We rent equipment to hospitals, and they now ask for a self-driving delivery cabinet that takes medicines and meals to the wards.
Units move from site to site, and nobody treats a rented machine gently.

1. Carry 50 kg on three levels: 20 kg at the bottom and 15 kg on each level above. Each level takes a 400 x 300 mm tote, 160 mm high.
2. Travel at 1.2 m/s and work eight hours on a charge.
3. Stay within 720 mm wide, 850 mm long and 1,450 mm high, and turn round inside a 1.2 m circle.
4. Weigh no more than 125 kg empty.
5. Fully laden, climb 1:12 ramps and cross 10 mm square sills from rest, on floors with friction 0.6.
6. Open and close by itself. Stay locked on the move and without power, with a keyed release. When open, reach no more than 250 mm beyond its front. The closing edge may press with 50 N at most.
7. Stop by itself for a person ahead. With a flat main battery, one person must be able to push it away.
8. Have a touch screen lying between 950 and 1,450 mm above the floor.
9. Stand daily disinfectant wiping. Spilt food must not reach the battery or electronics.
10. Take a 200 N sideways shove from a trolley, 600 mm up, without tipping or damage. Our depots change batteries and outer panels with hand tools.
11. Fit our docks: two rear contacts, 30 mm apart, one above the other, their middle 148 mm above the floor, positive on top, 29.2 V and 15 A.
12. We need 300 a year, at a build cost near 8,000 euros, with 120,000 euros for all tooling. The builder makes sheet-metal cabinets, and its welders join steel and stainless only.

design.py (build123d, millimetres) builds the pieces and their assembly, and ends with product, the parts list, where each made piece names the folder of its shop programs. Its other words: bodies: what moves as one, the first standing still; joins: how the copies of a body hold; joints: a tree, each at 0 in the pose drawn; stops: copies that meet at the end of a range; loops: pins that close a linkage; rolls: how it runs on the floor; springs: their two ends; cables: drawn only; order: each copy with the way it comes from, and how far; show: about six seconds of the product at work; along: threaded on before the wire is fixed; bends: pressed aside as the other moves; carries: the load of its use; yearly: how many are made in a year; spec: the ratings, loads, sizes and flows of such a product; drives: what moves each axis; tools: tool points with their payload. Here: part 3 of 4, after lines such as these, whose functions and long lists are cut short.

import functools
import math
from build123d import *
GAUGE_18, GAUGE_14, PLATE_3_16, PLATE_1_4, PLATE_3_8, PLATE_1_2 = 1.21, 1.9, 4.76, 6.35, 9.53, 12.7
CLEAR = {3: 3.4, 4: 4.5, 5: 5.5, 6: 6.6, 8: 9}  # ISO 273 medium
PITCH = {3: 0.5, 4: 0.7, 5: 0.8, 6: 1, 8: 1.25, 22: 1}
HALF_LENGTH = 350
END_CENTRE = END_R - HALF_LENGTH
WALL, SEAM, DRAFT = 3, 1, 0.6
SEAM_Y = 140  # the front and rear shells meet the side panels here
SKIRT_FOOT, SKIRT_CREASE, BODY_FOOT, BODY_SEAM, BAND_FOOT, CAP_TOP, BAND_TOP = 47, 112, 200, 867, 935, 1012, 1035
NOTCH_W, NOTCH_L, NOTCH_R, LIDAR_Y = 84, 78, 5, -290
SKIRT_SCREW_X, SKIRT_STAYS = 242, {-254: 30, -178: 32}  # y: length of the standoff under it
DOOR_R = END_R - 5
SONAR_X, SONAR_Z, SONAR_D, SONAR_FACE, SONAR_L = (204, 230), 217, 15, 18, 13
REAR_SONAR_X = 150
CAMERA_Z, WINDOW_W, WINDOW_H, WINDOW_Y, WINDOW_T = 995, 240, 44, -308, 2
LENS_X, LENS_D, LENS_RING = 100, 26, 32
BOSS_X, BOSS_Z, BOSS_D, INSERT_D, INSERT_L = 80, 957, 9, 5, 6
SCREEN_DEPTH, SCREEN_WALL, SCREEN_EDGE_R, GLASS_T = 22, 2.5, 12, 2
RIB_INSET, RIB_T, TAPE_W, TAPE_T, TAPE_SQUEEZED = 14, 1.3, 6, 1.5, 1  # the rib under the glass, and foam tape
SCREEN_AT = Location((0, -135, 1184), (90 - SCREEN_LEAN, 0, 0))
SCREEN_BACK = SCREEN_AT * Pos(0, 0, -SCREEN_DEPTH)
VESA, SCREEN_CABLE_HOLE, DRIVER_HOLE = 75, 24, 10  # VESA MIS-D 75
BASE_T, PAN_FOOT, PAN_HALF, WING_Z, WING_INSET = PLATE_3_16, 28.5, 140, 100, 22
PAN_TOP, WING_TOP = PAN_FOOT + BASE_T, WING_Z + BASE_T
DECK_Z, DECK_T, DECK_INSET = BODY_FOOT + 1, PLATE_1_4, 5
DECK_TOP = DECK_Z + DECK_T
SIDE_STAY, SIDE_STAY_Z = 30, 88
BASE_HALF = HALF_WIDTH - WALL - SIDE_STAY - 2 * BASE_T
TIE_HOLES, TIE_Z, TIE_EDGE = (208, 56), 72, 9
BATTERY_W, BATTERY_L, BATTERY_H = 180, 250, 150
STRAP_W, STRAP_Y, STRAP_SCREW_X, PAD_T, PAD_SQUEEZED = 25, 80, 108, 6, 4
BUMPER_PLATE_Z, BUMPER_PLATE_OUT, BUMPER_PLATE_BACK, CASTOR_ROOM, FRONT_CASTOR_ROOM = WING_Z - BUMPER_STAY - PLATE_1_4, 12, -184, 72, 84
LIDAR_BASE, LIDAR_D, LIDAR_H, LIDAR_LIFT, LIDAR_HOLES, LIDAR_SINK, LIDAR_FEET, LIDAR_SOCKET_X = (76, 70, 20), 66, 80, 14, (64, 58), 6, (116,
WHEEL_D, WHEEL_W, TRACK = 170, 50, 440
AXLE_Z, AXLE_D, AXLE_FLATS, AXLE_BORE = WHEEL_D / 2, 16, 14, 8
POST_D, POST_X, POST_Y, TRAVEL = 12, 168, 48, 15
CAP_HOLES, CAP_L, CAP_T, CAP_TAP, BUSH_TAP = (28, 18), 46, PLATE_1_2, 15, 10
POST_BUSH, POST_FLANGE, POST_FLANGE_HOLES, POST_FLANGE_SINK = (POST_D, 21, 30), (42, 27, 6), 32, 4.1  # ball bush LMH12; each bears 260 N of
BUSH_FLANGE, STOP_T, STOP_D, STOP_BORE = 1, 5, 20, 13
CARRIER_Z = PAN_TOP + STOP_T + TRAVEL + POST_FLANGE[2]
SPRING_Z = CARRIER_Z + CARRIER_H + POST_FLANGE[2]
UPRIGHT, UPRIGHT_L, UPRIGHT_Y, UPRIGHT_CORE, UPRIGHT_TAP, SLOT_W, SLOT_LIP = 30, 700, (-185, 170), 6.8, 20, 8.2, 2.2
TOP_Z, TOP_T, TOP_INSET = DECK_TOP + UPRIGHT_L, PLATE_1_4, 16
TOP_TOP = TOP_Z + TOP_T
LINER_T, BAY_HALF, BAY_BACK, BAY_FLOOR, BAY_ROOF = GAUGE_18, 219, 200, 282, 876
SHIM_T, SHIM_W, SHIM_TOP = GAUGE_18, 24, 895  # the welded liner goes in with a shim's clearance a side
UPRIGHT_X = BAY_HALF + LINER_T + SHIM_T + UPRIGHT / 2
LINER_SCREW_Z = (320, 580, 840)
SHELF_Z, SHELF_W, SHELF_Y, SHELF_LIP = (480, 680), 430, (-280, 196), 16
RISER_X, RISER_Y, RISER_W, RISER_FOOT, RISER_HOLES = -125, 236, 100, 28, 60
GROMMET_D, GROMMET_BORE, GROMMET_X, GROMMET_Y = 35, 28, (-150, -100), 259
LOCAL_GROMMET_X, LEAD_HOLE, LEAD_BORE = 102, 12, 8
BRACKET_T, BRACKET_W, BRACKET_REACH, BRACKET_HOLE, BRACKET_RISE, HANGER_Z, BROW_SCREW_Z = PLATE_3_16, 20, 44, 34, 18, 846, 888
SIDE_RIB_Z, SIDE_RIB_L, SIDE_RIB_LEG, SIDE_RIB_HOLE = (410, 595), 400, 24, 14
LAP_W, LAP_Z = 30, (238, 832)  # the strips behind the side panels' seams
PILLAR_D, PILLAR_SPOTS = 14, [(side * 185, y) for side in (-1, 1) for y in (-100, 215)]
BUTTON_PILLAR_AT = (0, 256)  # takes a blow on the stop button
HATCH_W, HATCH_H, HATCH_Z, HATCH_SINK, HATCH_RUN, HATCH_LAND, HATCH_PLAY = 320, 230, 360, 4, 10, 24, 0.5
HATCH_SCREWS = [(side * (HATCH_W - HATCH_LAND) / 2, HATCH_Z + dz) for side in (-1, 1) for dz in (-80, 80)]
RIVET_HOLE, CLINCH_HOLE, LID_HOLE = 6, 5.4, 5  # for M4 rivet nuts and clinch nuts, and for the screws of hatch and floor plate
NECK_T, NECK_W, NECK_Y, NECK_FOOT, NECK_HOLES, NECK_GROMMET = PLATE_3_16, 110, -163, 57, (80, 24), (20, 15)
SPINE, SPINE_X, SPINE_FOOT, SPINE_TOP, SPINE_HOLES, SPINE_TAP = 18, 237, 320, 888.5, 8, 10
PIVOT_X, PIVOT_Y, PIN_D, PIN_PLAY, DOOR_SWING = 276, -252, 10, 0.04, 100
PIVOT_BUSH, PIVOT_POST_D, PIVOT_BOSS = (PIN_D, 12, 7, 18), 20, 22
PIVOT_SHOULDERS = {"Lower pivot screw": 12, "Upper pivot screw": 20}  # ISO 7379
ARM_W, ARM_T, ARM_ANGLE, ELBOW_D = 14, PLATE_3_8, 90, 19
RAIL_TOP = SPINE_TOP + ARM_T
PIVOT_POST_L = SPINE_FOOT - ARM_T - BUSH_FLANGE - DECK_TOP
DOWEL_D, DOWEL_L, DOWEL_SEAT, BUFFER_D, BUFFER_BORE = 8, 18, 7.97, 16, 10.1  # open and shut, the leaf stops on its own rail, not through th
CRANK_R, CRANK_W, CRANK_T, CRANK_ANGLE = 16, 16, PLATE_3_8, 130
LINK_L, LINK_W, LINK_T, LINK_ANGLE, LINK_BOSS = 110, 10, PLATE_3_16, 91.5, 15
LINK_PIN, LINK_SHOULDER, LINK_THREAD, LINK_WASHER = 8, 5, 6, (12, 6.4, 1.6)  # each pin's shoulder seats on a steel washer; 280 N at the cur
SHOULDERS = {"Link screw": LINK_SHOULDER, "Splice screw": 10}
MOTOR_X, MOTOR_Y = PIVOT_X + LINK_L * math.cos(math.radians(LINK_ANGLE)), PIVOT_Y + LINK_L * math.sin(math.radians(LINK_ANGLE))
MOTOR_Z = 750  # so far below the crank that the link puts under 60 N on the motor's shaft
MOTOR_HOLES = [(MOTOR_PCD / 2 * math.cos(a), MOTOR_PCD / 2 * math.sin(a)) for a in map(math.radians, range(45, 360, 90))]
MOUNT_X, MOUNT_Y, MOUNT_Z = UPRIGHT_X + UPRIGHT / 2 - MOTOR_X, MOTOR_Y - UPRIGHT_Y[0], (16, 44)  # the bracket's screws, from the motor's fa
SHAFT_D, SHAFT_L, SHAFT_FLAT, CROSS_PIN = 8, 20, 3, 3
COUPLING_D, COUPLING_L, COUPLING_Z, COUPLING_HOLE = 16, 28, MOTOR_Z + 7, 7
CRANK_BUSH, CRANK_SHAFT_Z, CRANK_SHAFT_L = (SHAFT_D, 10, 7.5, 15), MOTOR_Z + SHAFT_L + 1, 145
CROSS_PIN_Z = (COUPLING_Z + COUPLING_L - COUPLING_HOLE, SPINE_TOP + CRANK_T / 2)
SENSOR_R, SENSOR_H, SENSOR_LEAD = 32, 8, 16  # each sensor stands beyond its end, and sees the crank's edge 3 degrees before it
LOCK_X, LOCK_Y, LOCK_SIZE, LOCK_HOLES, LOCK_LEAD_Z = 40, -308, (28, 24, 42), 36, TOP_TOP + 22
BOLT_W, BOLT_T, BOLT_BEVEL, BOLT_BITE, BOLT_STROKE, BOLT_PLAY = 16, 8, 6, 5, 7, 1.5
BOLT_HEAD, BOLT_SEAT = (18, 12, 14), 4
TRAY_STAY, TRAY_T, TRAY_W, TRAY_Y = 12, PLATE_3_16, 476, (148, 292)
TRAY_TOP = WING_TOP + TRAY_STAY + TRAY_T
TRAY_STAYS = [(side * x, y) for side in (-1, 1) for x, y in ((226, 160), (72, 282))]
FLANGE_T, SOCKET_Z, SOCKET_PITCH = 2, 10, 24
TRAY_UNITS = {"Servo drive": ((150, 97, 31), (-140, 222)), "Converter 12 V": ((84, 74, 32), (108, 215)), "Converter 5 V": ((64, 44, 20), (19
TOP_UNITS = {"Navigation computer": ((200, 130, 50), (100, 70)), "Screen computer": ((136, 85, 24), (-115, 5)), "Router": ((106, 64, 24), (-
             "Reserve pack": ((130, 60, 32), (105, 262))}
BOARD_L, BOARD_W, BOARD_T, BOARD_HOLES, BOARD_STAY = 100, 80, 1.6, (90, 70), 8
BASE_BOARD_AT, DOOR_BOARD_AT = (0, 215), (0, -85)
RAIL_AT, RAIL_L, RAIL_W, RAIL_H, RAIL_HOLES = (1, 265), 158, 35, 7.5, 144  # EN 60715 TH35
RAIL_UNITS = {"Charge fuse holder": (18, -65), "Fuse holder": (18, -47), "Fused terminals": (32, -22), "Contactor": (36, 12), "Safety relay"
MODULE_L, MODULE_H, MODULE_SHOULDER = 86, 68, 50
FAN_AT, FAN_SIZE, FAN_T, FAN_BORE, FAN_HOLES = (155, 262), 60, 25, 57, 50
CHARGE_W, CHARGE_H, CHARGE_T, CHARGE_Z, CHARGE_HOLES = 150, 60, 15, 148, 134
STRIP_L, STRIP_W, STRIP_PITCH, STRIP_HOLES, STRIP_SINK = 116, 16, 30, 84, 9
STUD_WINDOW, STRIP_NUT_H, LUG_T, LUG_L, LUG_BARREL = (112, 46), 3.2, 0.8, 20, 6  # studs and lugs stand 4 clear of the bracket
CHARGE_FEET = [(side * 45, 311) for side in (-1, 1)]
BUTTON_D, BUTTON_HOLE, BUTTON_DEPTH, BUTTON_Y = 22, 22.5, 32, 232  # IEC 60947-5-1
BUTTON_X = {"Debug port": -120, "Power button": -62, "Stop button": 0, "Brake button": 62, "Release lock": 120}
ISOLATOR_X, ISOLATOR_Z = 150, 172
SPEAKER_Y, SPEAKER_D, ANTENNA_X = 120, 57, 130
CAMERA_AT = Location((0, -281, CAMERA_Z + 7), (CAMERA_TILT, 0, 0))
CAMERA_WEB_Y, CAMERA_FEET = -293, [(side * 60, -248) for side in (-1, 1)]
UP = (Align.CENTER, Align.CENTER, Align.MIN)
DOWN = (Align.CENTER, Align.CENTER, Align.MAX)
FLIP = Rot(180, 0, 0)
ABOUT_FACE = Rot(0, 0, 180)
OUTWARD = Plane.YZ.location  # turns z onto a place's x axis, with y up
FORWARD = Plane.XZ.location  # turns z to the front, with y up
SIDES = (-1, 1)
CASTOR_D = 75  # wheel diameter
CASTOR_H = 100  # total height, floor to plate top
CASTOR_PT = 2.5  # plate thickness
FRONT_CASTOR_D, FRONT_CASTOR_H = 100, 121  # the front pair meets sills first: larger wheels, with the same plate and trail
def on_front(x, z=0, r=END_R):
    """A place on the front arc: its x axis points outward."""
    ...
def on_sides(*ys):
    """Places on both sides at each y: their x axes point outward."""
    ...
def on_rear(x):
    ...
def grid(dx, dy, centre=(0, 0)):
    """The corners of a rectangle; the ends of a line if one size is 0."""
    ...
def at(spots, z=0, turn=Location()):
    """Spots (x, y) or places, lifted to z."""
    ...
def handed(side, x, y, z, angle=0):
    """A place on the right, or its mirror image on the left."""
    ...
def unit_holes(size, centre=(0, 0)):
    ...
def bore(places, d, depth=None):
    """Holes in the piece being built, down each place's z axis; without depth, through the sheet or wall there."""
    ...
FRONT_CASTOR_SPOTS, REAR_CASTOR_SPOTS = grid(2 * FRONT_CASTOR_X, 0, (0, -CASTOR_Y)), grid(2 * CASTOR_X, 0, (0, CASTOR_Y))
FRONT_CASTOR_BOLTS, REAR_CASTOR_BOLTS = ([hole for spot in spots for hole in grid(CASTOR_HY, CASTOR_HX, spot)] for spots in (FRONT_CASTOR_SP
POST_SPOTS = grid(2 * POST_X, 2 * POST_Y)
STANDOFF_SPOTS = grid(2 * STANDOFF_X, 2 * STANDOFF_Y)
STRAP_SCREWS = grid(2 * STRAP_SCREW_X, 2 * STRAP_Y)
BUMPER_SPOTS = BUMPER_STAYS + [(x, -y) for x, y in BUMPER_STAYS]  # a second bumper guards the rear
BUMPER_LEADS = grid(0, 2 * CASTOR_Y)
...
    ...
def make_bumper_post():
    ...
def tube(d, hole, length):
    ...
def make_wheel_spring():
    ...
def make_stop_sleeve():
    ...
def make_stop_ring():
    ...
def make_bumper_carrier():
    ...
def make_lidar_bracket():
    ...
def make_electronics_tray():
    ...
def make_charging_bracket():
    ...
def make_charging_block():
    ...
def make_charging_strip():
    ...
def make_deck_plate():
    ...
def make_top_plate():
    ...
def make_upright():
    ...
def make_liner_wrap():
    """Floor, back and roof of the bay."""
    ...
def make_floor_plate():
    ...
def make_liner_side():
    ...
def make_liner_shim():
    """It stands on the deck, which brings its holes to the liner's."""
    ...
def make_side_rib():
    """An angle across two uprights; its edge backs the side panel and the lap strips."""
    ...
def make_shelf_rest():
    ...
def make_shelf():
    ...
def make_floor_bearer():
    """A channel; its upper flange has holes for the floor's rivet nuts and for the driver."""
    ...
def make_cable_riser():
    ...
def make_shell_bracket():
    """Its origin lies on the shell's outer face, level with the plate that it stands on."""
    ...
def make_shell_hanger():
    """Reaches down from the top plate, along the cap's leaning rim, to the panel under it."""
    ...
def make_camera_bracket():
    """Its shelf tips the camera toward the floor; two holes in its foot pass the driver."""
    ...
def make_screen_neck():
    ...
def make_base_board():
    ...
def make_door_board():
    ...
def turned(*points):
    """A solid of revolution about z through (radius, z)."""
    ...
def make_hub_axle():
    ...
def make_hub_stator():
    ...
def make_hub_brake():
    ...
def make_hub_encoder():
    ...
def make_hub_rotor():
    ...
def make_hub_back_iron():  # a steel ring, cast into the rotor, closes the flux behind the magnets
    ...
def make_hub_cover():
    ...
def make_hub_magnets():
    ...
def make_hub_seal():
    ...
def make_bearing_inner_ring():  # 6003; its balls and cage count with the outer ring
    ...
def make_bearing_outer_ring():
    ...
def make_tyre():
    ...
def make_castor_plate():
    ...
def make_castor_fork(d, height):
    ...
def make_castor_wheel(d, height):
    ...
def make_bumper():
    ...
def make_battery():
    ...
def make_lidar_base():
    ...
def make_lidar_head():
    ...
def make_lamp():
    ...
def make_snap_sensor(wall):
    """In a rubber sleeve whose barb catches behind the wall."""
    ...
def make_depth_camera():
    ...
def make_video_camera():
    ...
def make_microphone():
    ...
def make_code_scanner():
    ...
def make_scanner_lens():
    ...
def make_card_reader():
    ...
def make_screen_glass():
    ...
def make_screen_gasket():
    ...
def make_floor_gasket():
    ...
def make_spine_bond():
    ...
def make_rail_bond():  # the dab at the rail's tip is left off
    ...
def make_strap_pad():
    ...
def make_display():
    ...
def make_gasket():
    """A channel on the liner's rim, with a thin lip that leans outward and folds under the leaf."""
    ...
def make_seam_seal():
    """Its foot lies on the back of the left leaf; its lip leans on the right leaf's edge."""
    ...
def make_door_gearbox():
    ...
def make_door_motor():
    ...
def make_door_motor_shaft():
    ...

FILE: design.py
def make_lock_solenoid():
    with BuildPart() as solenoid:
        Box(LOCK_HOLES + 8, 16, FLANGE_T, align=UP)
        Box(*LOCK_SIZE, align=UP)
        Box(BOLT_W + 0.1, BOLT_T + 0.1, BOLT_SEAT, align=UP, mode=Mode.SUBTRACT)
        with Locations((0, 0, BOLT_SEAT)):
            Box(BOLT_HEAD[0] + 0.1, BOLT_HEAD[1] + 0.1, BOLT_HEAD[2] + BOLT_STROKE, align=UP, mode=Mode.SUBTRACT)
        bore(grid(LOCK_HOLES, 0), CLEAR[3])
    return solenoid.part


def make_lock_bolt():
    with BuildPart() as bolt:
        with Locations((0, 0, BOLT_SEAT)):
            Box(BOLT_W, BOLT_T, BOLT_SEAT + TOP_TOP - RAIL_TOP + BOLT_BITE, align=DOWN)
            Box(*BOLT_HEAD, align=UP)
        chamfer(bolt.edges().group_by(Axis.Z)[0].sort_by(Axis.Y)[0], BOLT_BEVEL)  # the closing rail lifts it
    return bolt.part


def make_end_sensor():
    with BuildPart() as sensor:
        with Locations((-5, 0)):
            Box(20, 8, SENSOR_H, align=UP)
        bore([(0, 0, SENSOR_H)], CLEAR[3], SENSOR_H)
    return sensor.part


def make_cased_unit(size):
    """A finned case on a flange, with a strip of sockets on each long side."""
    length, width, height = size
    with BuildPart() as unit:
        Box(length, width, FLANGE_T, align=UP)
        Box(length - 22, width - 12, height, align=UP)
        with Locations((0, 0, height)), GridLocations(10, 0, int(length - 30) // 10, 1):
            Box(5, width, height / 5, align=DOWN, mode=Mode.SUBTRACT)
        with Locations((0, 0, SOCKET_Z)), GridLocations(SOCKET_PITCH, 0, int(length - 16) // SOCKET_PITCH, 1):
            Box(16, width, 10)
        bore(unit_holes(size), CLEAR[4])
    return unit.part


def make_din_rail():
    half = [(12.5, 1), (12.5, RAIL_H), (RAIL_W / 2, RAIL_H), (RAIL_W / 2, RAIL_H - 1), (13.5, RAIL_H - 1), (13.5, 0)]
    with BuildPart() as rail:
        with BuildSketch(Plane.YZ):
            Polygon(*half, *[(-y, z) for y, z in reversed(half)], align=None)
        extrude(amount=RAIL_L / 2, both=True)
        bore(grid(RAIL_HOLES, 0), CLEAR[4])
    return rail.part


def make_rail_module(width):
    half = [(RAIL_W / 2, RAIL_H), (RAIL_W / 2, RAIL_H - 1), (15.5, RAIL_H - 1), (15.5, 3), (MODULE_L / 2, 3), (MODULE_L / 2, MODULE_SHOULDER), (22.5, MODULE_SHOULDER), (22.5, MODULE_H)]
    with BuildPart() as module:
        with BuildSketch(Plane.YZ):
            Polygon(*half, *[(-y, z) for y, z in reversed(half)], align=None)
        extrude(amount=width / 2, both=True)
    return module.part


def make_fan_frame():
    with BuildPart() as frame:
        with BuildSketch():
            RectangleRounded(FAN_SIZE, FAN_SIZE, 4)
            Circle(FAN_BORE / 2, mode=Mode.SUBTRACT)
        extrude(amount=FAN_T)
        with Locations((0, 0, FAN_T)):
            Cylinder(15.5, 3, align=DOWN)
            Cylinder(1.5, 15, align=DOWN)
            with PolarLocations(22, 3, 15):
                Box(15, 3, 3, align=DOWN)
        bore(at(grid(FAN_HOLES, FAN_HOLES), FAN_T), 4.3, FAN_T)
    return frame.part


def make_fan_rotor():
    with BuildPart() as rotor:
        with Locations((0, 0, 11.5)):
            Cylinder(15.5, 20)
            with PolarLocations(20.5, 7):
                Box(12.5, 18, 1, rotation=(50, 0, 0))
        bore([(0, 0, FAN_T)], 3, 15)
    return rotor.part


def make_isolator():
    with BuildPart() as isolator:
        add(turned((0, -30), (16, -30), (16, -WALL - 0.25), (BUTTON_D / 2, -WALL - 0.25), (BUTTON_D / 2, 6), (0, 6)))
        Box(5, 20, 18, align=UP)
    return isolator.part


def button_barrel():
    r = BUTTON_D / 2
    return turned((0, -BUTTON_DEPTH), (r - 1, -BUTTON_DEPTH), (r - 1, -16), (r, -16), (r, 0), (13, 0), (13, 1.4), (12.2, 2.2), (0, 2.2))


def make_push_button():
    with BuildPart() as button:
        add(button_barrel())
        Cylinder(8.5, 3.5, align=UP)
    return button.part


def make_release_lock():
    with BuildPart() as lock:
        add(button_barrel())
        Cylinder(9, 8, align=UP)
        Box(2, 9, 16, mode=Mode.SUBTRACT)
    return lock.part


def make_debug_port():
    with BuildPart() as port:
        add(button_barrel())
        Box(12.5, 5.1, 16, mode=Mode.SUBTRACT)  # USB type A
    return port.part


def make_stop_button():
    with BuildPart() as button:
        add(button_barrel())
        add(turned((0, 0), (14.75, 0), (14.75, 11), (9, 11), (9, 20), (20, 24), (20, 33), (15, 38), (0, 39)))
    return button.part


def make_speaker():
    r = SPEAKER_D / 2
    return turned((0, 5), (10, 6), (r - 4, 0), (r, 0), (r, 2.5), (16, 9), (16, 17), (0, 17))


def make_antenna():
    with BuildPart() as antenna:
        Box(20, 100, 4, align=UP)
    return antenna.part


def make_grommet(hole, way, plate):
    """Its lower lip is a cone, to be pushed through."""
    r, lip = hole / 2, hole / 2 + 2
    return turned((way / 2, -2), (r - 0.5, -2), (lip - 0.5, 0), (r, 0), (r, plate), (lip, plate), (lip, plate + 2), (way / 2, plate + 2))


def make_bush(shaft, outside, length, flange):
    r, way = outside / 2, shaft / 2 + 0.02
    return turned((way, BUSH_FLANGE - length), (r - 0.4, BUSH_FLANGE - length), (r, BUSH_FLANGE - length + 0.7), (r, 0), (flange / 2, 0), (flange / 2, BUSH_FLANGE), (way + 0.3, BUSH_FLANGE), (way, BUSH_FLANGE - 0.3))


def make_post_bush():  # its balls and cage are left off
    (shaft, outside, length), (long, wide, thick) = POST_BUSH, POST_FLANGE
    holes = at(grid(POST_FLANGE_HOLES, 0), thick)
    with BuildPart() as bush:
        with BuildSketch():
            Circle(long / 2)
            Rectangle(long, wide, mode=Mode.INTERSECT)
        extrude(amount=thick)
        Cylinder(outside / 2 - 0.01, length - thick, align=DOWN)
        chamfer(bush.edges().group_by(Axis.Z)[0], 0.5)
        bore([(0, 0, thick)], shaft + PIN_PLAY, length)
        bore(holes, CLEAR[4], thick)
        bore(holes, 7.5, POST_FLANGE_SINK)
    return bush.part


def make_ring_lug():
    with BuildPart() as lug:
        with BuildSketch():
            Circle(4)
            Rectangle(LUG_L / 2 + 1, 4, align=(Align.MIN, Align.CENTER))
        extrude(amount=LUG_T)
        with Locations(Pos(LUG_L, 0, LUG_BARREL / 2) * OUTWARD):
            Cylinder(LUG_BARREL / 2 + 0.2, LUG_L / 2, align=DOWN)
        bore([(0, 0)], 4.3)
    return lug.part


# ---- Fasteners

CAP_HEADS = {3: (5.5, 2.5), 4: (7, 3), 5: (8.5, 4), 6: (10, 5), 8: (13, 6)}  # ISO 4762: head, key
BUTTON_HEADS = {3: (5.7, 2), 4: (7.6, 2.5), 5: (9.5, 3), 6: (10.5, 4), 8: (14, 5)}  # ISO 7380: head, key
HEXAGONS = {3: 5.5, 4: 7, 8: 13, 22: 25}


def hexagon(flats, z=0):
    with BuildSketch(Plane.XY.offset(z)) as outline:
        RegularPolygon(flats / 2, 6, major_radius=False)
    return outline.sketch


def screw(d, length, head, key):
    """A shank under a head of (radius, z) points, with a hexagon socket."""
    top = head[-1][1]
    with BuildPart() as part:
        add(turned((0, -length), (0.39 * d, -length), (d / 2, 0.11 * d - length), *head, (0, top)))
        extrude(hexagon(key, top), -0.4 * d, mode=Mode.SUBTRACT)
    return part.part


@functools.cache
def make_cap_screw(d, length):
    head, key = CAP_HEADS[d]
    return screw(d, length, [(d / 2, 0), (head / 2, 0), (head / 2, 0.9 * d), (0.45 * head, d)], key)


@functools.cache
def make_button_screw(d, length):
    head, key = BUTTON_HEADS[d]
    return screw(d, length, [(d / 2, 0), (head / 2, 0), (head / 2, 0.08 * d), (0.45 * head, 0.22 * d), (0.6 * key, 0.55 * d)], key)


def make_post_screw():  # ISO 7380-2 M6 x 12
    return screw(6, 12, [(3, 0), (6.8, 0), (6.8, 1.2), (5, 1.2), (2.4, 3.3)], 4)


def make_countersunk_screw(d, length):
    return screw(d, length, [(d / 2, -0.62 * d), (1.12 * d, 0)], BUTTON_HEADS[d][1])


def make_set_screw(d, length):
    return screw(d, length, [(d / 2, 0)], d / 2)


def make_hexagon_bolt(d, length):
    with BuildPart() as bolt:
        extrude(hexagon(HEXAGONS[d]), 0.66 * d)
        Cylinder(d / 2, length, align=DOWN)
    return bolt.part


def make_nut(d, height):
    with BuildPart() as nut:
        extrude(hexagon(HEXAGONS[d]), height)
        bore([(0, 0, height)], d, height)
    return nut.part


def make_lock_nut():  # ISO 7040 M8
    with BuildPart() as nut:
        add(make_nut(8, 6.8))
        add(turned((4, 6.8), (6.1, 6.8), (5.2, 9.2), (4, 9.2)))
    return nut.part


def make_pin(d, length):
    r, lead = d / 2, d / 10
    return turned((0, 0), (r - lead, 0), (r, lead), (r, length - lead), (r - lead, length), (0, length))


def make_spring_pin():  # ISO 8752
    with BuildPart() as pin:
        add(make_pin(CROSS_PIN, CRANK_W))
        bore([(0, 0, CRANK_W)], 0.6 * CROSS_PIN, CRANK_W)
        Box(CROSS_PIN, 0.3, CRANK_W, align=(Align.MIN, Align.CENTER, Align.MIN), mode=Mode.SUBTRACT)
    return pin.part


def make_standoff(d, length):
    """Male-female: a stud of 2 d below, a thread of 2 d above."""
    with BuildPart() as standoff:
        extrude(hexagon(HEXAGONS[d]), length)
        Cylinder(d / 2, 2 * d, align=DOWN)
        bore([(0, 0, length)], d, 2 * d)
    return standoff.part


def make_shoulder_screw(shoulder):
    r = (LINK_PIN - PIN_PLAY) / 2
    return screw(LINK_THREAD, 11, [(LINK_THREAD / 2, 0), (r, 0), (r, shoulder), (6.5, shoulder), (6.5, shoulder + 5.5)], 4)


def make_pivot_screw(shoulder):
    r = (PIN_D - PIN_PLAY) / 2
    return screw(8, 13, [(4, 0), (r, 0), (r, shoulder), (8, shoulder), (8, shoulder + 7)], 5)


def make_slot_nut():
    """A sprung ball presses on the slot's floor and keeps it at its height."""
    with BuildPart() as nut:
        Box(13, 20, 4, align=DOWN)
        with Locations((0, 0, 1.2)):
            Box(SLOT_W - 0.4, 20, 7, align=DOWN)
        with Locations((0, 6.5, -4.8)):
            Sphere(2)
        bore([(0, 0)], 5)
    return nut.part


def make_clinch_nut():
    return turned((2, -0.9), (CLINCH_HOLE / 2, -0.9), (CLINCH_HOLE / 2, 0), (3.95, 0), (3.95, 2), (2, 2))


def make_band_insert():
    return turned((2, -INSERT_L), (INSERT_D / 2, -INSERT_L), (INSERT_D / 2, 0), (2, 0))


def make_floor_nut():  # a closed-end rivet nut; the bulge that setting raises is left off
    return turned((0, -16), (2.55, -16), (2.95, -15.6), (2.95, 0), (4.5, 0), (4.5, 1), (2.35, 1), (2.35, -5.5), (2, -5.5), (2, -15), (0, -15))


def make_hatch_nut():  # an open rivet nut, without its bulge
    return turned((2, -10), (2.55, -10), (2.95, -9.6), (2.95, 0), (4.5, 0), (4.5, 1), (2.35, 1), (2.35, -5.5), (2, -5.5))


# ---- Where the copies stand; of a pair, the left one comes first

def within(places, *inner):
    return [place * spot for place in places for spot in inner]


def under_cover(x, y):
    return Pos(x, y, BAND_TOP - WALL) * FLIP


WHEELS = [Location((side * TRACK / 2, 0, AXLE_Z), (0, 0, 90 - 90 * side)) * OUTWARD for side in SIDES]
CARRIERS = at(grid(2 * POST_X, 0), CARRIER_Z, Rot(0, 0, 90))
FRONT_CASTORS, REAR_CASTORS = at(FRONT_CASTOR_SPOTS, FRONT_CASTOR_H, Rot(0, 0, -90)), at(REAR_CASTOR_SPOTS, WING_Z, Rot(0, 0, -90))
CASTOR_HOLES = at(FRONT_CASTOR_BOLTS, FRONT_CASTOR_H) + at(REAR_CASTOR_BOLTS, WING_Z)
UPRIGHT_WAY = {-1: FLIP, 1: Location()}  # flat pieces serve on the left turned over
CRANKS = [handed(side, MOTOR_X, MOTOR_Y, 0, CRANK_ANGLE) for side in SIDES]
LINK_ENDS = LINK_PINS + within(CRANKS, Pos(CRANK_R, 0))
MOUNT_SCREWS = [handed(side, MOTOR_X + MOUNT_X + GAUGE_14, UPRIGHT_Y[0], MOTOR_Z + z) * OUTWARD for side in SIDES for z in MOUNT_Z]
TIES = [handed(side, BASE_HALF + BASE_T, 0, TIE_Z) * OUTWARD for side in SIDES]
SIDE_RIBS = [handed(side, 0, 0, z) * UPRIGHT_WAY[side] for side in SIDES for z in SIDE_RIB_Z]
RIB_SCREWS = within(SIDE_RIBS, *[Pos(UPRIGHT_X + UPRIGHT / 2 + GAUGE_14, y, SIDE_RIB_HOLE) * OUTWARD for y in UPRIGHT_Y])
LIDAR = Pos(0, LIDAR_Y, WING_TOP + LIDAR_LIFT)
CHARGE_FACE = ABOUT_FACE * Pos(0, -HALF_LENGTH, CHARGE_Z) * FORWARD
LUGS = [CHARGE_FACE * turn * Pos(-STRIP_HOLES / 2, -STRIP_PITCH / 2, -CHARGE_T - STRIP_NUT_H) * FLIP for turn in (ABOUT_FACE, Location())]  # plus, minus
LINER_SCREWS = [handed(side, BAY_HALF, y, z, 180) * OUTWARD for side in SIDES for y in UPRIGHT_Y for z in LINER_SCREW_Z]
HATCH_PLACES = [ABOUT_FACE * on_front(x, z) * OUTWARD for x, z in HATCH_SCREWS]
WINDOW_FACE = Pos(0, WINDOW_Y - WINDOW_T, CAMERA_Z) * FORWARD
SONARS = [on_front(side * x, SONAR_Z) * OUTWARD for side in SIDES for x in SONAR_X]
REAR_SONARS = at(on_rear(-REAR_SONAR_X), SONAR_Z, OUTWARD)
DOCK_RECEIVER = ABOUT_FACE * on_front(0, SONAR_Z) * OUTWARD
BRACKETS = at(FRONT_MOUNTS[:2] + SIDE_MOUNTS + REAR_MOUNTS, DECK_TOP) + at(SKIRT_HEADS, DECK_Z, FLIP) + at(SKIRT_FEET, WING_TOP)
HANGERS = at(FRONT_MOUNTS + SIDE_MOUNTS + REAR_MOUNTS, TOP_TOP)
ON_FOOT = Pos(-BRACKET_HOLE, 0, BRACKET_T)
BOARD_FEET = at(grid(*BOARD_HOLES, BASE_BOARD_AT), TRAY_TOP) + at(grid(*BOARD_HOLES, DOOR_BOARD_AT), TOP_TOP)
BUTTONS = {name: Pos(x, BUTTON_Y, BAND_TOP) for name, x in BUTTON_X.items()}
ISOLATOR = ABOUT_FACE * on_front(ISOLATOR_X, ISOLATOR_Z) * OUTWARD
UNITS = {name: (size, Pos(*spot, z)) for units, z in ((TRAY_UNITS, TRAY_TOP), (TOP_UNITS, TOP_TOP)) for name, (size, spot) in units.items()}
HERE = Location()

AT = {
    "Base cheek": within(at(grid(2 * BASE_HALF + BASE_T, 0)), ABOUT_FACE * OUTWARD, OUTWARD),
    "Tie plate": TIES,
    "Tie screw": within(TIES, *at(grid(*TIE_HOLES), BASE_T)),
    "Battery strap": at(grid(0, 2 * STRAP_Y), PAN_TOP),
    "Strap pad": at(grid(0, 2 * STRAP_Y), PAN_TOP + GAUGE_14 + BATTERY_H + PAD_SQUEEZED),
    "Strap screw": at(STRAP_SCREWS, PAN_TOP + GAUGE_18),
    "Castor bridge": at(FRONT_CASTOR_SPOTS, WING_TOP),
    **dict.fromkeys(("Front castor plate", "Front castor fork", "Front castor wheel"), FRONT_CASTORS),
    **dict.fromkeys(("Castor plate", "Castor fork", "Castor wheel"), REAR_CASTORS),
    "Castor bolt": at(CASTOR_HOLES, BASE_T),
    "Castor nut": at(CASTOR_HOLES, -CASTOR_PT, FLIP * Rot(0, 0, 90)),
    **dict.fromkeys(("Hub axle", "Hub stator", "Hub brake", "Hub encoder", "Hub rotor", "Hub back iron", "Hub cover", "Hub magnets", "Hub seal", "Tyre"), WHEELS),
    **dict.fromkeys(("Bearing inner ring", "Bearing outer ring"), within(WHEELS, Pos(0, 0, -29), Pos(0, 0, 12))),
    "Wheel carrier": CARRIERS,
    "Post bush": within(CARRIERS, *BUSH_SEATS),
    "Bush screw": within(within(CARRIERS, *BUSH_SCREWS), Pos(0, 0, POST_FLANGE[2] - POST_FLANGE_SINK)),
    "Axle cap": at(CARRIERS, AXLE_Z + AXLE_D / 2 - CARRIER_Z),
    "Axle screw": within(CARRIERS, *at(grid(*CAP_HOLES), AXLE_Z + AXLE_D / 2 + CAP_T - CARRIER_Z)),
    "Guide post": at(POST_SPOTS, PAN_TOP),
    "Post screw": at(POST_SPOTS, PAN_FOOT, FLIP) + at(POST_SPOTS, DECK_TOP),
    **dict.fromkeys(("Wheel spring", "Stop sleeve"), at(POST_SPOTS, SPRING_Z)),
    "Stop ring": at(POST_SPOTS, PAN_TOP) + at(POST_SPOTS, DECK_Z - STOP_T),
    "Deck standoff": at(STANDOFF_SPOTS, PAN_TOP),
    "Standoff screw": at(STANDOFF_SPOTS, PAN_FOOT, FLIP),
    "Deck screw": at(STANDOFF_SPOTS, DECK_TOP),
    "Bumper": [HERE, ABOUT_FACE],
    "Bumper carrier": at([HERE, ABOUT_FACE], BUMPER_PLATE_Z),
    "Bumper post": at(BUMPER_SPOTS, WING_Z, FLIP),
    "Bumper screw": at(BUMPER_SPOTS, WING_TOP) + at(BUMPER_SPOTS, BUMPER_PLATE_Z, FLIP),
    "Base grommet": at(BUMPER_LEADS, WING_Z),
    "Cliff sensor": at(CLIFF_PLACES, BUMPER_PLATE_Z, FLIP),
    "Lidar lamp": within([LIDAR], *LIDAR_LAMPS),
    "Lidar screw": within([LIDAR], *at(grid(*LIDAR_FEET), GAUGE_14 - LIDAR_LIFT)),
    "Lidar bolt": within([LIDAR], *at(grid(*LIDAR_HOLES), LIDAR_BASE[2] - LIDAR_SINK)),
    "Lidar nut": within([LIDAR], *at(grid(*LIDAR_HOLES), -GAUGE_14, FLIP)),
    "Short skirt standoff": [Pos(p.position.X, p.position.Y, WING_TOP) for p in SKIRT_SCREWS[:2]],
    "Long skirt standoff": [Pos(p.position.X, p.position.Y, WING_TOP) for p in SKIRT_SCREWS[2:]],
    "Skirt screw": SKIRT_SCREWS + REAR_SKIRT_SCREWS,
    "Tray standoff": at(TRAY_STAYS, WING_TOP),
    "Tray screw": at(TRAY_STAYS, TRAY_TOP),
    "Unit screw": [place * Pos(*hole, FLANGE_T) for size, place in UNITS.values() for hole in unit_holes(size)],
    "Board standoff": BOARD_FEET,
    "Board screw": at(BOARD_FEET, BOARD_STAY + BOARD_T),
    "Charging bracket screw": at(CHARGE_FEET, WING_TOP + BRACKET_T),
    "Block screw": within([CHARGE_FACE], *at(grid(CHARGE_HOLES, 0))),
    "Charging strip": within([CHARGE_FACE], *at(grid(0, STRIP_PITCH))),
    "Strip screw": within([CHARGE_FACE], *at(grid(STRIP_HOLES, STRIP_PITCH), PLATE_3_16)),
    "Strip nut": within([CHARGE_FACE], *at(grid(STRIP_HOLES, STRIP_PITCH), -CHARGE_T, FLIP)) + within(LUGS, Pos(0, 0, LUG_T)),
    "Ring lug": LUGS,
    "Upright": at(UPRIGHT_SPOTS, DECK_TOP),
    "Upright screw": at(UPRIGHT_SPOTS + PIVOT_SPOTS, DECK_Z, FLIP) + at(UPRIGHT_SPOTS, TOP_TOP),
    "Deck grommet": at(DECK_GROMMET_SPOTS, DECK_Z),
    "Lead grommet": at(LEAD_SPOTS, TOP_Z),
    "Top grommet": at(GROMMET_SPOTS, TOP_Z),
    "Lock grommet": LOCK_LEADS,
    "Riser screw": at(RISER_SCREWS, DECK_TOP + GAUGE_14) + at(RISER_SCREWS, TOP_TOP),
    "Riser nut": at(RISER_SCREWS, TOP_Z - GAUGE_14, FLIP),
    "Rail screw": at(grid(RAIL_HOLES, 0, RAIL_AT), DECK_TOP + 1),
    "Fan screw": at(grid(FAN_HOLES, FAN_HOLES, FAN_AT), DECK_TOP + FAN_T),
    "Floor bearer": at(BEARERS, DECK_TOP),
    "Bearer screw": at(BEARER_SCREWS, DECK_TOP + LINER_T),
    "Liner side": at(grid(2 * BAY_HALF + LINER_T, 0), 0, OUTWARD),
    "Shelf rest": [handed(side, BAY_HALF, sum(SHELF_Y) / 2, z) for z in SHELF_Z for side in SIDES],
    "Shelf": [Pos(0, 0, z) for z in SHELF_Z],
    "Liner screw": LINER_SCREWS,
    "Liner shim": at([(side * (BAY_HALF + LINER_T + SHIM_T / 2), y) for side in SIDES for y in UPRIGHT_Y], 0, OUTWARD),
    "Slot nut": within(LINER_SCREWS, Pos(0, 0, -LINER_T - SHIM_T - SLOT_LIP)) + within(MOUNT_SCREWS + RIB_SCREWS, Pos(0, 0, -GAUGE_14 - SLOT_LIP)),
    "Side rib": SIDE_RIBS,
    "Rib screw": RIB_SCREWS,
    "Lap strip": at(on_sides(-SEAM_Y, SEAM_Y), LAP_Z[0], Pos(-1.5 * WALL - 0.1, 0)),
    "Splice screw": at(SPLICE_SCREWS, DECK_TOP),
    "Floor nut": at(LID_NUTS, BAY_FLOOR),
    "Floor screw": at(LID_NUTS, BAY_FLOOR + TAPE_SQUEEZED + GAUGE_14),
    "Shell bracket": BRACKETS,
    "Bracket screw": within(BRACKETS, ON_FOOT),
    "Shell hanger": HANGERS,
    "Hanger screw": within(HANGERS, ON_FOOT),
    "Pivot post": at(PIVOT_SPOTS, DECK_TOP),
    "Pivot bush": at(PIVOT_SPOTS, SPINE_FOOT - ARM_T, FLIP) + at(PIVOT_SPOTS, TOP_TOP),
    "Lower pivot screw": at(PIVOT_SPOTS, DECK_TOP + PIVOT_POST_L),
    "Upper pivot screw": at(PIVOT_SPOTS, RAIL_TOP),
    **dict.fromkeys(("Door spine", "Spine bond"), at(SPINES, SPINE_FOOT)),
    "Door arm": [handed(side, 0, 0, SPINE_FOOT - ARM_T / 2) * UPRIGHT_WAY[side] for side in SIDES],
    "Rail bond": [handed(side, 0, 0, SPINE_TOP + ARM_T / 2) * UPRIGHT_WAY[side] for side in SIDES],
    "Spine screw": within(SPINES, *at(grid(SPINE_HOLES, 0), SPINE_FOOT - ARM_T, FLIP), *at(grid(SPINE_HOLES, 0), RAIL_TOP)),
    "Stop dowel": at(DOWEL_PLACES, SPINE_TOP),
    "Crank": at(CRANKS, SPINE_TOP + CRANK_T / 2),
    "Crank shaft": at(CRANKS, CRANK_SHAFT_Z),
    "Crank bush": at(MOTOR_PLACES, TOP_TOP),
    "Shaft coupling": at(CRANKS, COUPLING_Z),
    "Coupling screw": at(CRANKS, COUPLING_Z + COUPLING_HOLE, Pos(SHAFT_FLAT + 5, 0) * OUTWARD),
    "Cross pin": within(CRANKS, *[Pos(0, CRANK_W / 2, z) * FORWARD for z in CROSS_PIN_Z]),
    "Door link": [Pos(0, 0, SPINE_TOP - LINK_WASHER[2] - LINK_SHOULDER / 2) * pin * Rot(0, 0, side * (LINK_ANGLE - CRANK_ANGLE)) for side, pin in zip(SIDES, LINK_PINS)],
    "Link washer": at(LINK_ENDS, SPINE_TOP, FLIP),
    "Link screw": at(LINK_ENDS, SPINE_TOP - LINK_WASHER[2], FLIP),
    **dict.fromkeys(("Door gearbox", "Door motor", "Motor bracket"), at(MOTOR_PLACES, MOTOR_Z)),
    "Door motor shaft": at(CRANKS, MOTOR_Z),
    "Gearbox screw": within(MOTOR_PLACES, *at(MOTOR_HOLES, MOTOR_Z + GAUGE_14)),
    "Mount screw": MOUNT_SCREWS,
    "End sensor": at(SENSOR_PLACES, TOP_Z, FLIP),
    "Sensor screw": at(SENSOR_PLACES, TOP_Z - SENSOR_H, FLIP),
    "Stop screw": at(BUFFER_PLACES, TOP_Z, FLIP),

    "Buffer ring": at(BUFFER_PLACES, TOP_Z, FLIP),
    **dict.fromkeys(("Lock solenoid", "Lock bolt"), at(LOCK_SPOTS, TOP_TOP)),
    "Lock screw": at(LOCK_SCREWS, TOP_TOP + FLANGE_T),
    "Sonar": SONARS + REAR_SONARS,
    "Scanner lamp": within([module_place(1)], *SCANNER_LAMPS),
    "Camera screw": CAMERA_SCREWS + at(CAMERA_FEET, TOP_TOP + GAUGE_14),
    "Band insert": at(grid(2 * BOSS_X, 0, (0, CAMERA_WEB_Y)), BOSS_Z, FORWARD * FLIP),
    "Band screw": at(grid(2 * BOSS_X, 0, (0, CAMERA_WEB_Y + GAUGE_14)), BOSS_Z, FORWARD * FLIP),
    "Neck screw": at(NECK_SCREWS, TOP_TOP + NECK_T),
    "Screen screw": within([SCREEN_AT], *at(grid(VESA, VESA), -SCREEN_DEPTH - WALL - NECK_T, FLIP)),
    "Cap pillar": at(PILLAR_SPOTS, TOP_TOP),
    "Pillar screw": at(COVER_SCREWS, TOP_Z, FLIP),
    "Cover standoff": at(PILLAR_SPOTS, CAP_TOP),
    "Cover screw": at(COVER_SCREWS, BAND_TOP),
    "Panel nut": within(BUTTONS.values(), Pos(0, 0, -WALL) * FLIP) + [ISOLATOR],
    "Antenna": [under_cover(side * ANTENNA_X, SPEAKER_Y) for side in SIDES],
    "Side panel": [ABOUT_FACE, HERE],
    "Side standoff": at(on_sides(0), SIDE_STAY_Z, Pos(-WALL - SIDE_STAY, 0) * OUTWARD),
    "Panel screw": CORNER_SCREWS + BROW_SCREWS + SIDE_SCREWS + SIDE_STAY_SCREWS + REAR_SCREWS,
    "Hatch nut": within(HATCH_PLACES, Pos(0, 0, -HATCH_SINK)),
    "Hatch screw": HATCH_PLACES,
}

# Thread and length. Screws in tapped metal go in with medium thread locker, but for those that hold plastic covers.
CAP_SCREWS = {"Axle screw": (6, 25), "Bush screw": (4, 10), "Standoff screw": (8, 20), "Deck screw": (8, 25), "Lidar bolt": (4, 20), "Neck screw": (5, 12), "Screen screw": (4, 16),
              "Strap screw": (4, 6), "Fan screw": (4, 30), "Stop screw": (6, 8)}
BUTTON_SCREWS = {
    "Bumper screw": (8, 20), "Upright screw": (8, 20), "Liner screw": (5, 10), "Mount screw": (5, 8), "Rib screw": (5, 8), "Block screw": (4, 20), "Pillar screw": (4, 12),
    "Board screw": (3, 6), "Lock screw": (3, 6), "Gearbox screw": (3, 6), "Sensor screw": (3, 12),
    **dict.fromkeys(("Lidar screw", "Skirt screw", "Unit screw", "Rail screw", "Bearer screw", "Camera screw", "Band screw", "Cover screw", "Panel screw"), (4, 8)),
    **dict.fromkeys(("Tie screw", "Tray screw", "Riser screw", "Charging bracket screw", "Bracket screw", "Hanger screw"), (4, 10)),
    **dict.fromkeys(("Hatch screw", "Floor screw", "Spine screw"), (4, 16)),
}
STANDOFFS = {"Short skirt standoff": (4, min(SKIRT_STAYS.values())), "Long skirt standoff": (4, max(SKIRT_STAYS.values())),
             "Tray standoff": (4, TRAY_STAY), "Board standoff": (3, BOARD_STAY), "Cover standoff": (4, BAND_TOP - WALL - CAP_TOP), "Side standoff": (4, SIDE_STAY)}


def placed(name, piece):
    return [place * piece for place in AT[name]]


def cased(name):
    size, place = UNITS[name]
    return place * make_cased_unit(size)


def railed(name):
    width, x = RAIL_UNITS[name]
    return Pos(x, RAIL_AT[1], DECK_TOP) * make_rail_module(width - 0.4)


if __name__ == "__main__":
    assembly = Compound(children=[
        HERE * make_base_pan(),  # Base pan-1
        Pos(0, 0, PAN_TOP) * make_battery_tray(),  # Battery tray-1
        Pos(0, 0, PAN_TOP + GAUGE_14) * make_battery(),  # Battery-1
        Pos(0, LIDAR_Y, WING_TOP) * make_lidar_bracket(),  # Lidar bracket-1
        LIDAR * make_lidar_base(),  # Lidar base-1
        LIDAR * make_lidar_head(),  # Lidar head-1
        Pos(0, 0, TRAY_TOP - TRAY_T) * make_electronics_tray(),  # Electronics tray-1
        Pos(*BASE_BOARD_AT, TRAY_TOP + BOARD_STAY) * make_base_board(),  # Base board-1
        Pos(*DOOR_BOARD_AT, TOP_TOP + BOARD_STAY) * make_door_board(),  # Door board-1
        HERE * make_charging_bracket(),  # Charging bracket-1
        CHARGE_FACE * Pos(0, 0, -CHARGE_T) * make_charging_block(),  # Charging block-1
        Pos(0, 0, DECK_Z) * make_deck_plate(),  # Deck plate-1
        Pos(0, 0, TOP_Z) * make_top_plate(),  # Top plate-1
        Pos(RISER_X, RISER_Y, DECK_TOP) * make_cable_riser(),  # Cable riser-1
        Pos(*RAIL_AT, DECK_TOP) * make_din_rail(),  # DIN rail-1
        Pos(*FAN_AT, DECK_TOP) * make_fan_frame(),  # Fan frame-1
        Pos(*FAN_AT, DECK_TOP) * make_fan_rotor(),  # Fan rotor-1
        HERE * make_liner_wrap(),  # Liner wrap-1
        Pos(0, 0, BAY_FLOOR + TAPE_SQUEEZED) * make_floor_plate(),  # Floor plate-1
        Pos(0, 0, BAY_FLOOR) * make_floor_gasket(),  # Floor gasket-1
        HERE * make_gasket(),  # Gasket-1
        Pos(0, END_CENTRE - DOOR_R + WALL, BAY_FLOOR) * make_seam_seal(),  # Seam seal-1
        Pos(*BUTTON_PILLAR_AT, TOP_TOP) * make_button_pillar(),  # Button pillar-1
        HERE * make_front_skirt(),  # Front skirt-1
        HERE * make_left_corner(),  # Left corner-1
        HERE * make_right_corner(),  # Right corner-1
        Pos(0, 0, DECK_TOP) * make_corner_splice(),  # Corner splice-1
        HERE * make_brow(),  # Brow-1
        HERE * make_left_door(),  # Left door-1
        HERE * make_right_door(),  # Right door-1
        HERE * make_left_inner_panel(),  # Left inner panel-1
        HERE * make_right_inner_panel(),  # Right inner panel-1
        HERE * make_cap(),  # Cap-1
        HERE * make_top_cover(),  # Top cover-1
        HERE * make_sensor_band(),  # Sensor band-1
        HERE * make_camera_bracket(),  # Camera bracket-1
        HERE * make_screen_neck(),  # Screen neck-1
        HERE * make_pedestal(),  # Pedestal-1
        ABOUT_FACE * make_rear_skirt(),  # Rear skirt-1
        ABOUT_FACE * make_rear_shell(),  # Rear shell-1
        ABOUT_FACE * make_service_hatch(),  # Service hatch-1
        DOCK_RECEIVER * make_snap_sensor(WALL),  # Dock receiver-1
        WINDOW_FACE * Pos(0, 0, -WINDOW_T) * make_camera_window(),  # Camera window-1
        WINDOW_FACE * Pos(LENS_X, 0) * make_video_camera(),  # Video camera-1
        WINDOW_FACE * Pos(-LENS_X, 0) * make_microphone(),  # Microphone-1
        CAMERA_AT * make_depth_camera(),  # Depth camera-1
        module_place(1) * make_code_scanner(),  # Code scanner-1
        module_place(1) * make_scanner_lens(),  # Scanner lens-1
        module_place(-1) * make_card_reader(),  # Card reader-1
        SCREEN_AT * FLIP * make_screen_housing(),  # Screen housing-1
        SCREEN_AT * make_screen_glass(),  # Screen glass-1
        SCREEN_AT * Pos(0, 0, -GLASS_T) * FLIP * make_screen_gasket(),  # Screen gasket-1
        SCREEN_AT * make_display(),  # Display-1
        ISOLATOR * make_isolator(),  # Isolator-1
        BUTTONS["Stop button"] * make_stop_button(),  # Stop button-1
        BUTTONS["Release lock"] * make_release_lock(),  # Release lock-1
        BUTTONS["Debug port"] * make_debug_port(),  # Debug port-1
        BUTTONS["Power button"] * make_push_button(),  # Power button-1
        BUTTONS["Brake button"] * make_push_button(),  # Brake button-1
        under_cover(0, SPEAKER_Y) * make_speaker(),  # Speaker-1
        SCREEN_BACK * Pos(0, 0, -WALL) * FLIP * make_grommet(*NECK_GROMMET, NECK_T),  # Neck grommet-1
        cased("Servo drive"),  # Servo drive-1
        cased("Converter 12 V"),  # Converter 12 V-1
        cased("Converter 5 V"),  # Converter 5 V-1
        cased("Navigation computer"),  # Navigation computer-1
        cased("Screen computer"),  # Screen computer-1
        cased("Router"),  # Router-1
        cased("Reserve pack"),  # Reserve pack-1
        railed("Charge fuse holder"),  # Charge fuse holder-1
        railed("Fuse holder"),  # Fuse holder-1
        railed("Fused terminals"),  # Fused terminals-1
        railed("Contactor"),  # Contactor-1
        railed("Safety relay"),  # Safety relay-1
        *placed("Base cheek", make_base_cheek()),  # Base cheek
        *placed("Tie plate", make_tie_plate()),  # Tie plate
        *placed("Tie screw", make_button_screw(*BUTTON_SCREWS["Tie screw"])),  # Tie screw
        *placed("Battery strap", make_battery_strap()),  # Battery strap
        *placed("Strap pad", make_strap_pad()),  # Strap pad
        *placed("Strap screw", make_cap_screw(*CAP_SCREWS["Strap screw"])),  # Strap screw
        *placed("Castor bridge", make_castor_bridge()),  # Castor bridge
        *placed("Front castor plate", make_castor_plate()),  # Front castor plate
        *placed("Front castor fork", make_castor_fork(FRONT_CASTOR_D, FRONT_CASTOR_H)),  # Front castor fork
        *placed("Front castor wheel", make_castor_wheel(FRONT_CASTOR_D, FRONT_CASTOR_H)),  # Front castor wheel
        *placed("Castor plate", make_castor_plate()),  # Castor plate
        *placed("Castor fork", make_castor_fork(CASTOR_D, CASTOR_H)),  # Castor fork
        *placed("Castor wheel", make_castor_wheel(CASTOR_D, CASTOR_H)),  # Castor wheel
        *placed("Castor bolt", make_hexagon_bolt(8, 20)),  # Castor bolt
        *placed("Castor nut", make_lock_nut()),  # Castor nut
        *placed("Hub axle", make_hub_axle()),  # Hub axle
        *placed("Hub stator", make_hub_stator()),  # Hub stator
        *placed("Hub brake", make_hub_brake()),  # Hub brake
        *placed("Hub encoder", make_hub_encoder()),  # Hub encoder
        *placed("Hub rotor", make_hub_rotor()),  # Hub rotor
        *placed("Hub back iron", make_hub_back_iron()),  # Hub back iron
        *placed("Hub cover", make_hub_cover()),  # Hub cover
        *placed("Hub magnets", make_hub_magnets()),  # Hub magnets
        *placed("Hub seal", make_hub_seal()),  # Hub seal
        *placed("Tyre", make_tyre()),  # Tyre
        *placed("Bearing inner ring", make_bearing_inner_ring()),  # Bearing inner ring
        *placed("Bearing outer ring", make_bearing_outer_ring()),  # Bearing outer ring
        *placed("Wheel carrier", make_wheel_carrier()),  # Wheel carrier
        *placed("Post bush", make_post_bush()),  # Post bush
        *placed("Bush screw", make_cap_screw(*CAP_SCREWS["Bush screw"])),  # Bush screw
        *placed("Axle cap", make_axle_cap()),  # Axle cap
        *placed("Axle screw", make_cap_screw(*CAP_SCREWS["Axle screw"])),  # Axle screw
        *placed("Guide post", make_guide_post()),  # Guide post
        *placed("Post screw", make_post_screw()),  # Post screw
        *placed("Wheel spring", make_wheel_spring()),  # Wheel spring
        *placed("Stop sleeve", make_stop_sleeve()),  # Stop sleeve
        *placed("Stop ring", make_stop_ring()),  # Stop ring
        *placed("Deck standoff", make_deck_standoff()),  # Deck standoff
        *placed("Standoff screw", make_cap_screw(*CAP_SCREWS["Standoff screw"])),  # Standoff screw
        *placed("Deck screw", make_cap_screw(*CAP_SCREWS["Deck screw"])),  # Deck screw
        *placed("Bumper carrier", make_bumper_carrier()),  # Bumper carrier
        *placed("Bumper", make_bumper()),  # Bumper
        *placed("Cliff sensor", make_snap_sensor(PLATE_1_4)),  # Cliff sensor
        *placed("Base grommet", make_grommet(LEAD_HOLE, LEAD_BORE, BASE_T)),  # Base grommet
        *placed("Bumper post", make_bumper_post()),  # Bumper post
        *placed("Bumper screw", make_button_screw(*BUTTON_SCREWS["Bumper screw"])),  # Bumper screw
        *placed("Lidar screw", make_button_screw(*BUTTON_SCREWS["Lidar screw"])),  # Lidar screw
        *placed("Lidar bolt", make_cap_screw(*CAP_SCREWS["Lidar bolt"])),  # Lidar bolt
        *placed("Lidar nut", make_clinch_nut()),  # Lidar nut
        *placed("Lidar lamp", make_lamp()),  # Lidar lamp
        *placed("Short skirt standoff", make_standoff(*STANDOFFS["Short skirt standoff"])),  # Short skirt standoff
        *placed("Long skirt standoff", make_standoff(*STANDOFFS["Long skirt standoff"])),  # Long skirt standoff
        *placed("Skirt screw", make_button_screw(*BUTTON_SCREWS["Skirt screw"])),  # Skirt screw
        *placed("Tray standoff", make_standoff(*STANDOFFS["Tray standoff"])),  # Tray standoff
        *placed("Tray screw", make_button_screw(*BUTTON_SCREWS["Tray screw"])),  # Tray screw
        *placed("Unit screw", make_button_screw(*BUTTON_SCREWS["Unit screw"])),  # Unit screw
        *placed("Board standoff", make_standoff(*STANDOFFS["Board standoff"])),  # Board standoff
        *placed("Board screw", make_button_screw(*BUTTON_SCREWS["Board screw"])),  # Board screw
        *placed("Charging bracket screw", make_button_screw(*BUTTON_SCREWS["Charging bracket screw"])),  # Charging bracket screw
        *placed("Block screw", make_button_screw(*BUTTON_SCREWS["Block screw"])),  # Block screw
        *placed("Charging strip", make_charging_strip()),  # Charging strip
        *placed("Strip screw", make_countersunk_screw(4, 30)),  # Strip screw
        *placed("Strip nut", make_nut(4, STRIP_NUT_H)),  # Strip nut
        *placed("Ring lug", make_ring_lug()),  # Ring lug
        *placed("Upright", make_upright()),  # Upright
        *placed("Upright screw", make_button_screw(*BUTTON_SCREWS["Upright screw"])),  # Upright screw
        *placed("Deck grommet", make_grommet(GROMMET_D, GROMMET_BORE, DECK_T)),  # Deck grommet
        *placed("Top grommet", make_grommet(GROMMET_D, GROMMET_BORE, TOP_T)),  # Top grommet
        *placed("Lead grommet", make_grommet(LEAD_HOLE, LEAD_BORE, TOP_T)),  # Lead grommet
        *placed("Lock grommet", make_grommet(LEAD_HOLE, LEAD_BORE, GAUGE_14)),  # Lock grommet
        *placed("Riser screw", make_button_screw(*BUTTON_SCREWS["Riser screw"])),  # Riser screw
        *placed("Riser nut", make_clinch_nut()),  # Riser nut
        *placed("Rail screw", make_button_screw(*BUTTON_SCREWS["Rail screw"])),  # Rail screw
        *placed("Fan screw", make_cap_screw(*CAP_SCREWS["Fan screw"])),  # Fan screw
        *placed("Floor bearer", make_floor_bearer()),  # Floor bearer
        *placed("Bearer screw", make_button_screw(*BUTTON_SCREWS["Bearer screw"])),  # Bearer screw
        *placed("Liner side", make_liner_side()),  # Liner side
        *placed("Shelf rest", make_shelf_rest()),  # Shelf rest
        *placed("Shelf", make_shelf()),  # Shelf
        *placed("Liner screw", make_button_screw(*BUTTON_SCREWS["Liner screw"])),  # Liner screw
        *placed("Slot nut", make_slot_nut()),  # Slot nut
        *placed("Liner shim", make_liner_shim()),  # Liner shim
        *placed("Side rib", make_side_rib()),  # Side rib
        *placed("Rib screw", make_button_screw(*BUTTON_SCREWS["Rib screw"])),  # Rib screw
        *placed("Lap strip", make_lap_strip()),  # Lap strip
        *placed("Splice screw", make_shoulder_screw(SHOULDERS["Splice screw"])),  # Splice screw
        *placed("Floor nut", make_floor_nut()),  # Floor nut
        *placed("Floor screw", make_button_screw(*BUTTON_SCREWS["Floor screw"])),  # Floor screw
        *placed("Shell bracket", make_shell_bracket()),  # Shell bracket
        *placed("Bracket screw", make_button_screw(*BUTTON_SCREWS["Bracket screw"])),  # Bracket screw
        *placed("Shell hanger", make_shell_hanger()),  # Shell hanger
        *placed("Hanger screw", make_button_screw(*BUTTON_SCREWS["Hanger screw"])),  # Hanger screw
        *placed("Pivot post", make_pivot_post()),  # Pivot post
        *placed("Pivot bush", make_bush(*PIVOT_BUSH)),  # Pivot bush
        *placed("Door spine", make_door_spine()),  # Door spine
        Pos(0, 0, SPINE_TOP + ARM_T / 2) * make_left_door_rail(),  # Left door rail-1
        Pos(0, 0, SPINE_TOP + ARM_T / 2) * make_door_rail(),  # Door rail-1
        *placed("Spine bond", make_spine_bond()),  # Spine bond
        *placed("Rail bond", make_rail_bond()),  # Rail bond
        *placed("Door arm", make_door_arm()),  # Door arm
        *placed("Spine screw", make_button_screw(*BUTTON_SCREWS["Spine screw"])),  # Spine screw
        *placed("Lower pivot screw", make_pivot_screw(PIVOT_SHOULDERS["Lower pivot screw"])),  # Lower pivot screw
        *placed("Upper pivot screw", make_pivot_screw(PIVOT_SHOULDERS["Upper pivot screw"])),  # Upper pivot screw
        *placed("Stop dowel", make_pin(DOWEL_D, DOWEL_L)),  # Stop dowel
        *placed("Crank", make_crank()),  # Crank
        *placed("Crank shaft", make_crank_shaft()),  # Crank shaft
        *placed("Crank bush", make_bush(*CRANK_BUSH)),  # Crank bush
        *placed("Shaft coupling", make_shaft_coupling()),  # Shaft coupling
        *placed("Coupling screw", make_set_screw(4, 5)),  # Coupling screw
        *placed("Cross pin", make_spring_pin()),  # Cross pin
        *placed("Door link", make_door_link()),  # Door link
        *placed("Link screw", make_shoulder_screw(SHOULDERS["Link screw"])),  # Link screw
        *placed("Link washer", tube(*LINK_WASHER)),  # Link washer
        *placed("Motor bracket", make_motor_bracket()),  # Motor bracket
        *placed("Mount screw", make_button_screw(*BUTTON_SCREWS["Mount screw"])),  # Mount screw
        *placed("Door gearbox", make_door_gearbox()),  # Door gearbox
        *placed("Door motor", make_door_motor()),  # Door motor
        *placed("Door motor shaft", make_door_motor_shaft()),  # Door motor shaft
        *placed("Gearbox screw", make_button_screw(*BUTTON_SCREWS["Gearbox screw"])),  # Gearbox screw
        *placed("End sensor", make_end_sensor()),  # End sensor
        *placed("Sensor screw", make_button_screw(*BUTTON_SCREWS["Sensor screw"])),  # Sensor screw
        *placed("Stop screw", make_cap_screw(*CAP_SCREWS["Stop screw"])),  # Stop screw
        *placed("Buffer ring", make_buffer_ring()),  # Buffer ring
        *placed("Lock solenoid", make_lock_solenoid()),  # Lock solenoid
        *placed("Lock bolt", make_lock_bolt()),  # Lock bolt
        *placed("Lock screw", make_button_screw(*BUTTON_SCREWS["Lock screw"])),  # Lock screw
        *placed("Sonar", make_snap_sensor(WALL)),  # Sonar
        *placed("Scanner lamp", make_lamp()),  # Scanner lamp
        *placed("Camera screw", make_button_screw(*BUTTON_SCREWS["Camera screw"])),  # Camera screw
        *placed("Band insert", make_band_insert()),  # Band insert
        *placed("Band screw", make_button_screw(*BUTTON_SCREWS["Band screw"])),  # Band screw
        *placed("Neck screw", make_cap_screw(*CAP_SCREWS["Neck screw"])),  # Neck screw
        *placed("Screen screw", make_cap_screw(*CAP_SCREWS["Screen screw"])),  # Screen screw
        *placed("Cap pillar", make_cap_pillar()),  # Cap pillar
        *placed("Pillar screw", make_button_screw(*BUTTON_SCREWS["Pillar screw"])),  # Pillar screw
        *placed("Cover standoff", make_standoff(*STANDOFFS["Cover standoff"])),  # Cover standoff
        *placed("Cover screw", make_button_screw(*BUTTON_SCREWS["Cover screw"])),  # Cover screw
        *placed("Panel nut", make_nut(BUTTON_D, 3)),  # Panel nut
        *placed("Antenna", make_antenna()),  # Antenna
        *placed("Side panel", make_side_panel()),  # Side panel
        *placed("Side standoff", make_standoff(*STANDOFFS["Side standoff"])),  # Side standoff
        *placed("Panel screw", make_button_screw(*BUTTON_SCREWS["Panel screw"])),  # Panel screw
        *placed("Hatch nut", make_hatch_nut()),  # Hatch nut
        *placed("Hatch screw", make_button_screw(*BUTTON_SCREWS["Hatch screw"])),  # Hatch screw
    ])


# ---- The product

def copies(name, first=1, last=None):
    return [f"{name}-{k}" for k in range(first, (last or len(AT[name])) + 1)]


def half(k, *names):
    """The copies on the left (1) or right (2) side."""
    return [copy for name in names for n in [len(AT[name]) // 2] for copy in copies(name, (k - 1) * n + 1, k * n)]


def made(material, finish, *names):
    return {name: {"folder": name.lower().replace(" ", "_"), "material": material, "finish": finish} for name in names}


def bought(name, material, finish, grams, threads=()):
    return {"bought": name, "material": material, "finish": finish, "grams": grams, **({"threads": list(threads)} if threads else {})}


def thread(d, start, end, male=False, spots=((0, 0),)):
    return [{"male": male, "d": d, "pitch": PITCH[d], "from": [x, y, start], "to": [x, y, end]} for x, y in spots]


def put(what, way, travel=60):
    return {"put": [what] if isinstance(what, str) else what, "from": list(way), "travel": travel}


def drive_in(name, first=1, last=None, travel=25):
    """Steps that bring copies in, each along its own axis."""
    ways = {}
    for copy, place in zip(copies(name, first, last), AT[name][first - 1:]):
        ways.setdefault(tuple(round(v, 4) for v in Plane(place).z_dir), []).append(copy)
    return [put(some, way, travel) for way, some in ways.items()]


def from_bay(*names):
    """A step that brings copies in through the doorway and lowers them."""
    return {"put": list(names), "path": [[0, 0, SHELF_LIP + 4], [0, -560, 0]]}


def group(name, first, *steps):
    return {"group": name, "steps": [{"put": [first] if isinstance(first, str) else first}, *steps]}


def hinge(name, on, point, axis, **more):
    return {"name": name, "type": "hinge", "on": on, "moves": name, "at": list(point), "axis": list(axis), **more}


ABOVE, BELOW, FRONT, REAR, LEFT, RIGHT = (0, 0, 1), (0, 0, -1), (0, -1, 0), (0, 1, 0), (-1, 0, 0), (1, 0, 0)
HANDS = ((1, -1, "left"), (2, 1, "right"))
CASTOR_COPIES = {f"{end} {hand} castor": [f"{name} {part}-{k}" for part in ("plate", "fork", "wheel")] for end, name in (("front", "Front castor"), ("rear", "Castor")) for k, _, hand in HANDS}
WHITE, BLACK = "#f1f0ec plastic", "#1d1d20 plastic"
HUB_MOTOR = "hub servo motor 24 V 200 W, wheel 170 x 50, 7 N m, 20 N m peak, Hall sensors, 1024-line encoder, 13 N m spring brake"
HUB_FIXED = ("Hub axle", "Hub stator", "Hub brake", "Hub encoder", "Bearing inner ring")
HUB_TURNING = ("Hub rotor", "Hub back iron", "Hub cover", "Hub magnets", "Hub seal", "Bearing outer ring", "Tyre")
CASTOR = "swivel castor, top plate 77 x 67, 75 x 25 rubber, 60 kg"
FRONT_CASTOR = "low swivel castor, top plate 77 x 67, 100 x 25 rubber, 70 kg"
DOOR_MOTOR = "planetary gear motor 36 mm, 24 V, 60 rpm, 3 N m"  # 100 to 1; a hand on the leaf turns it back
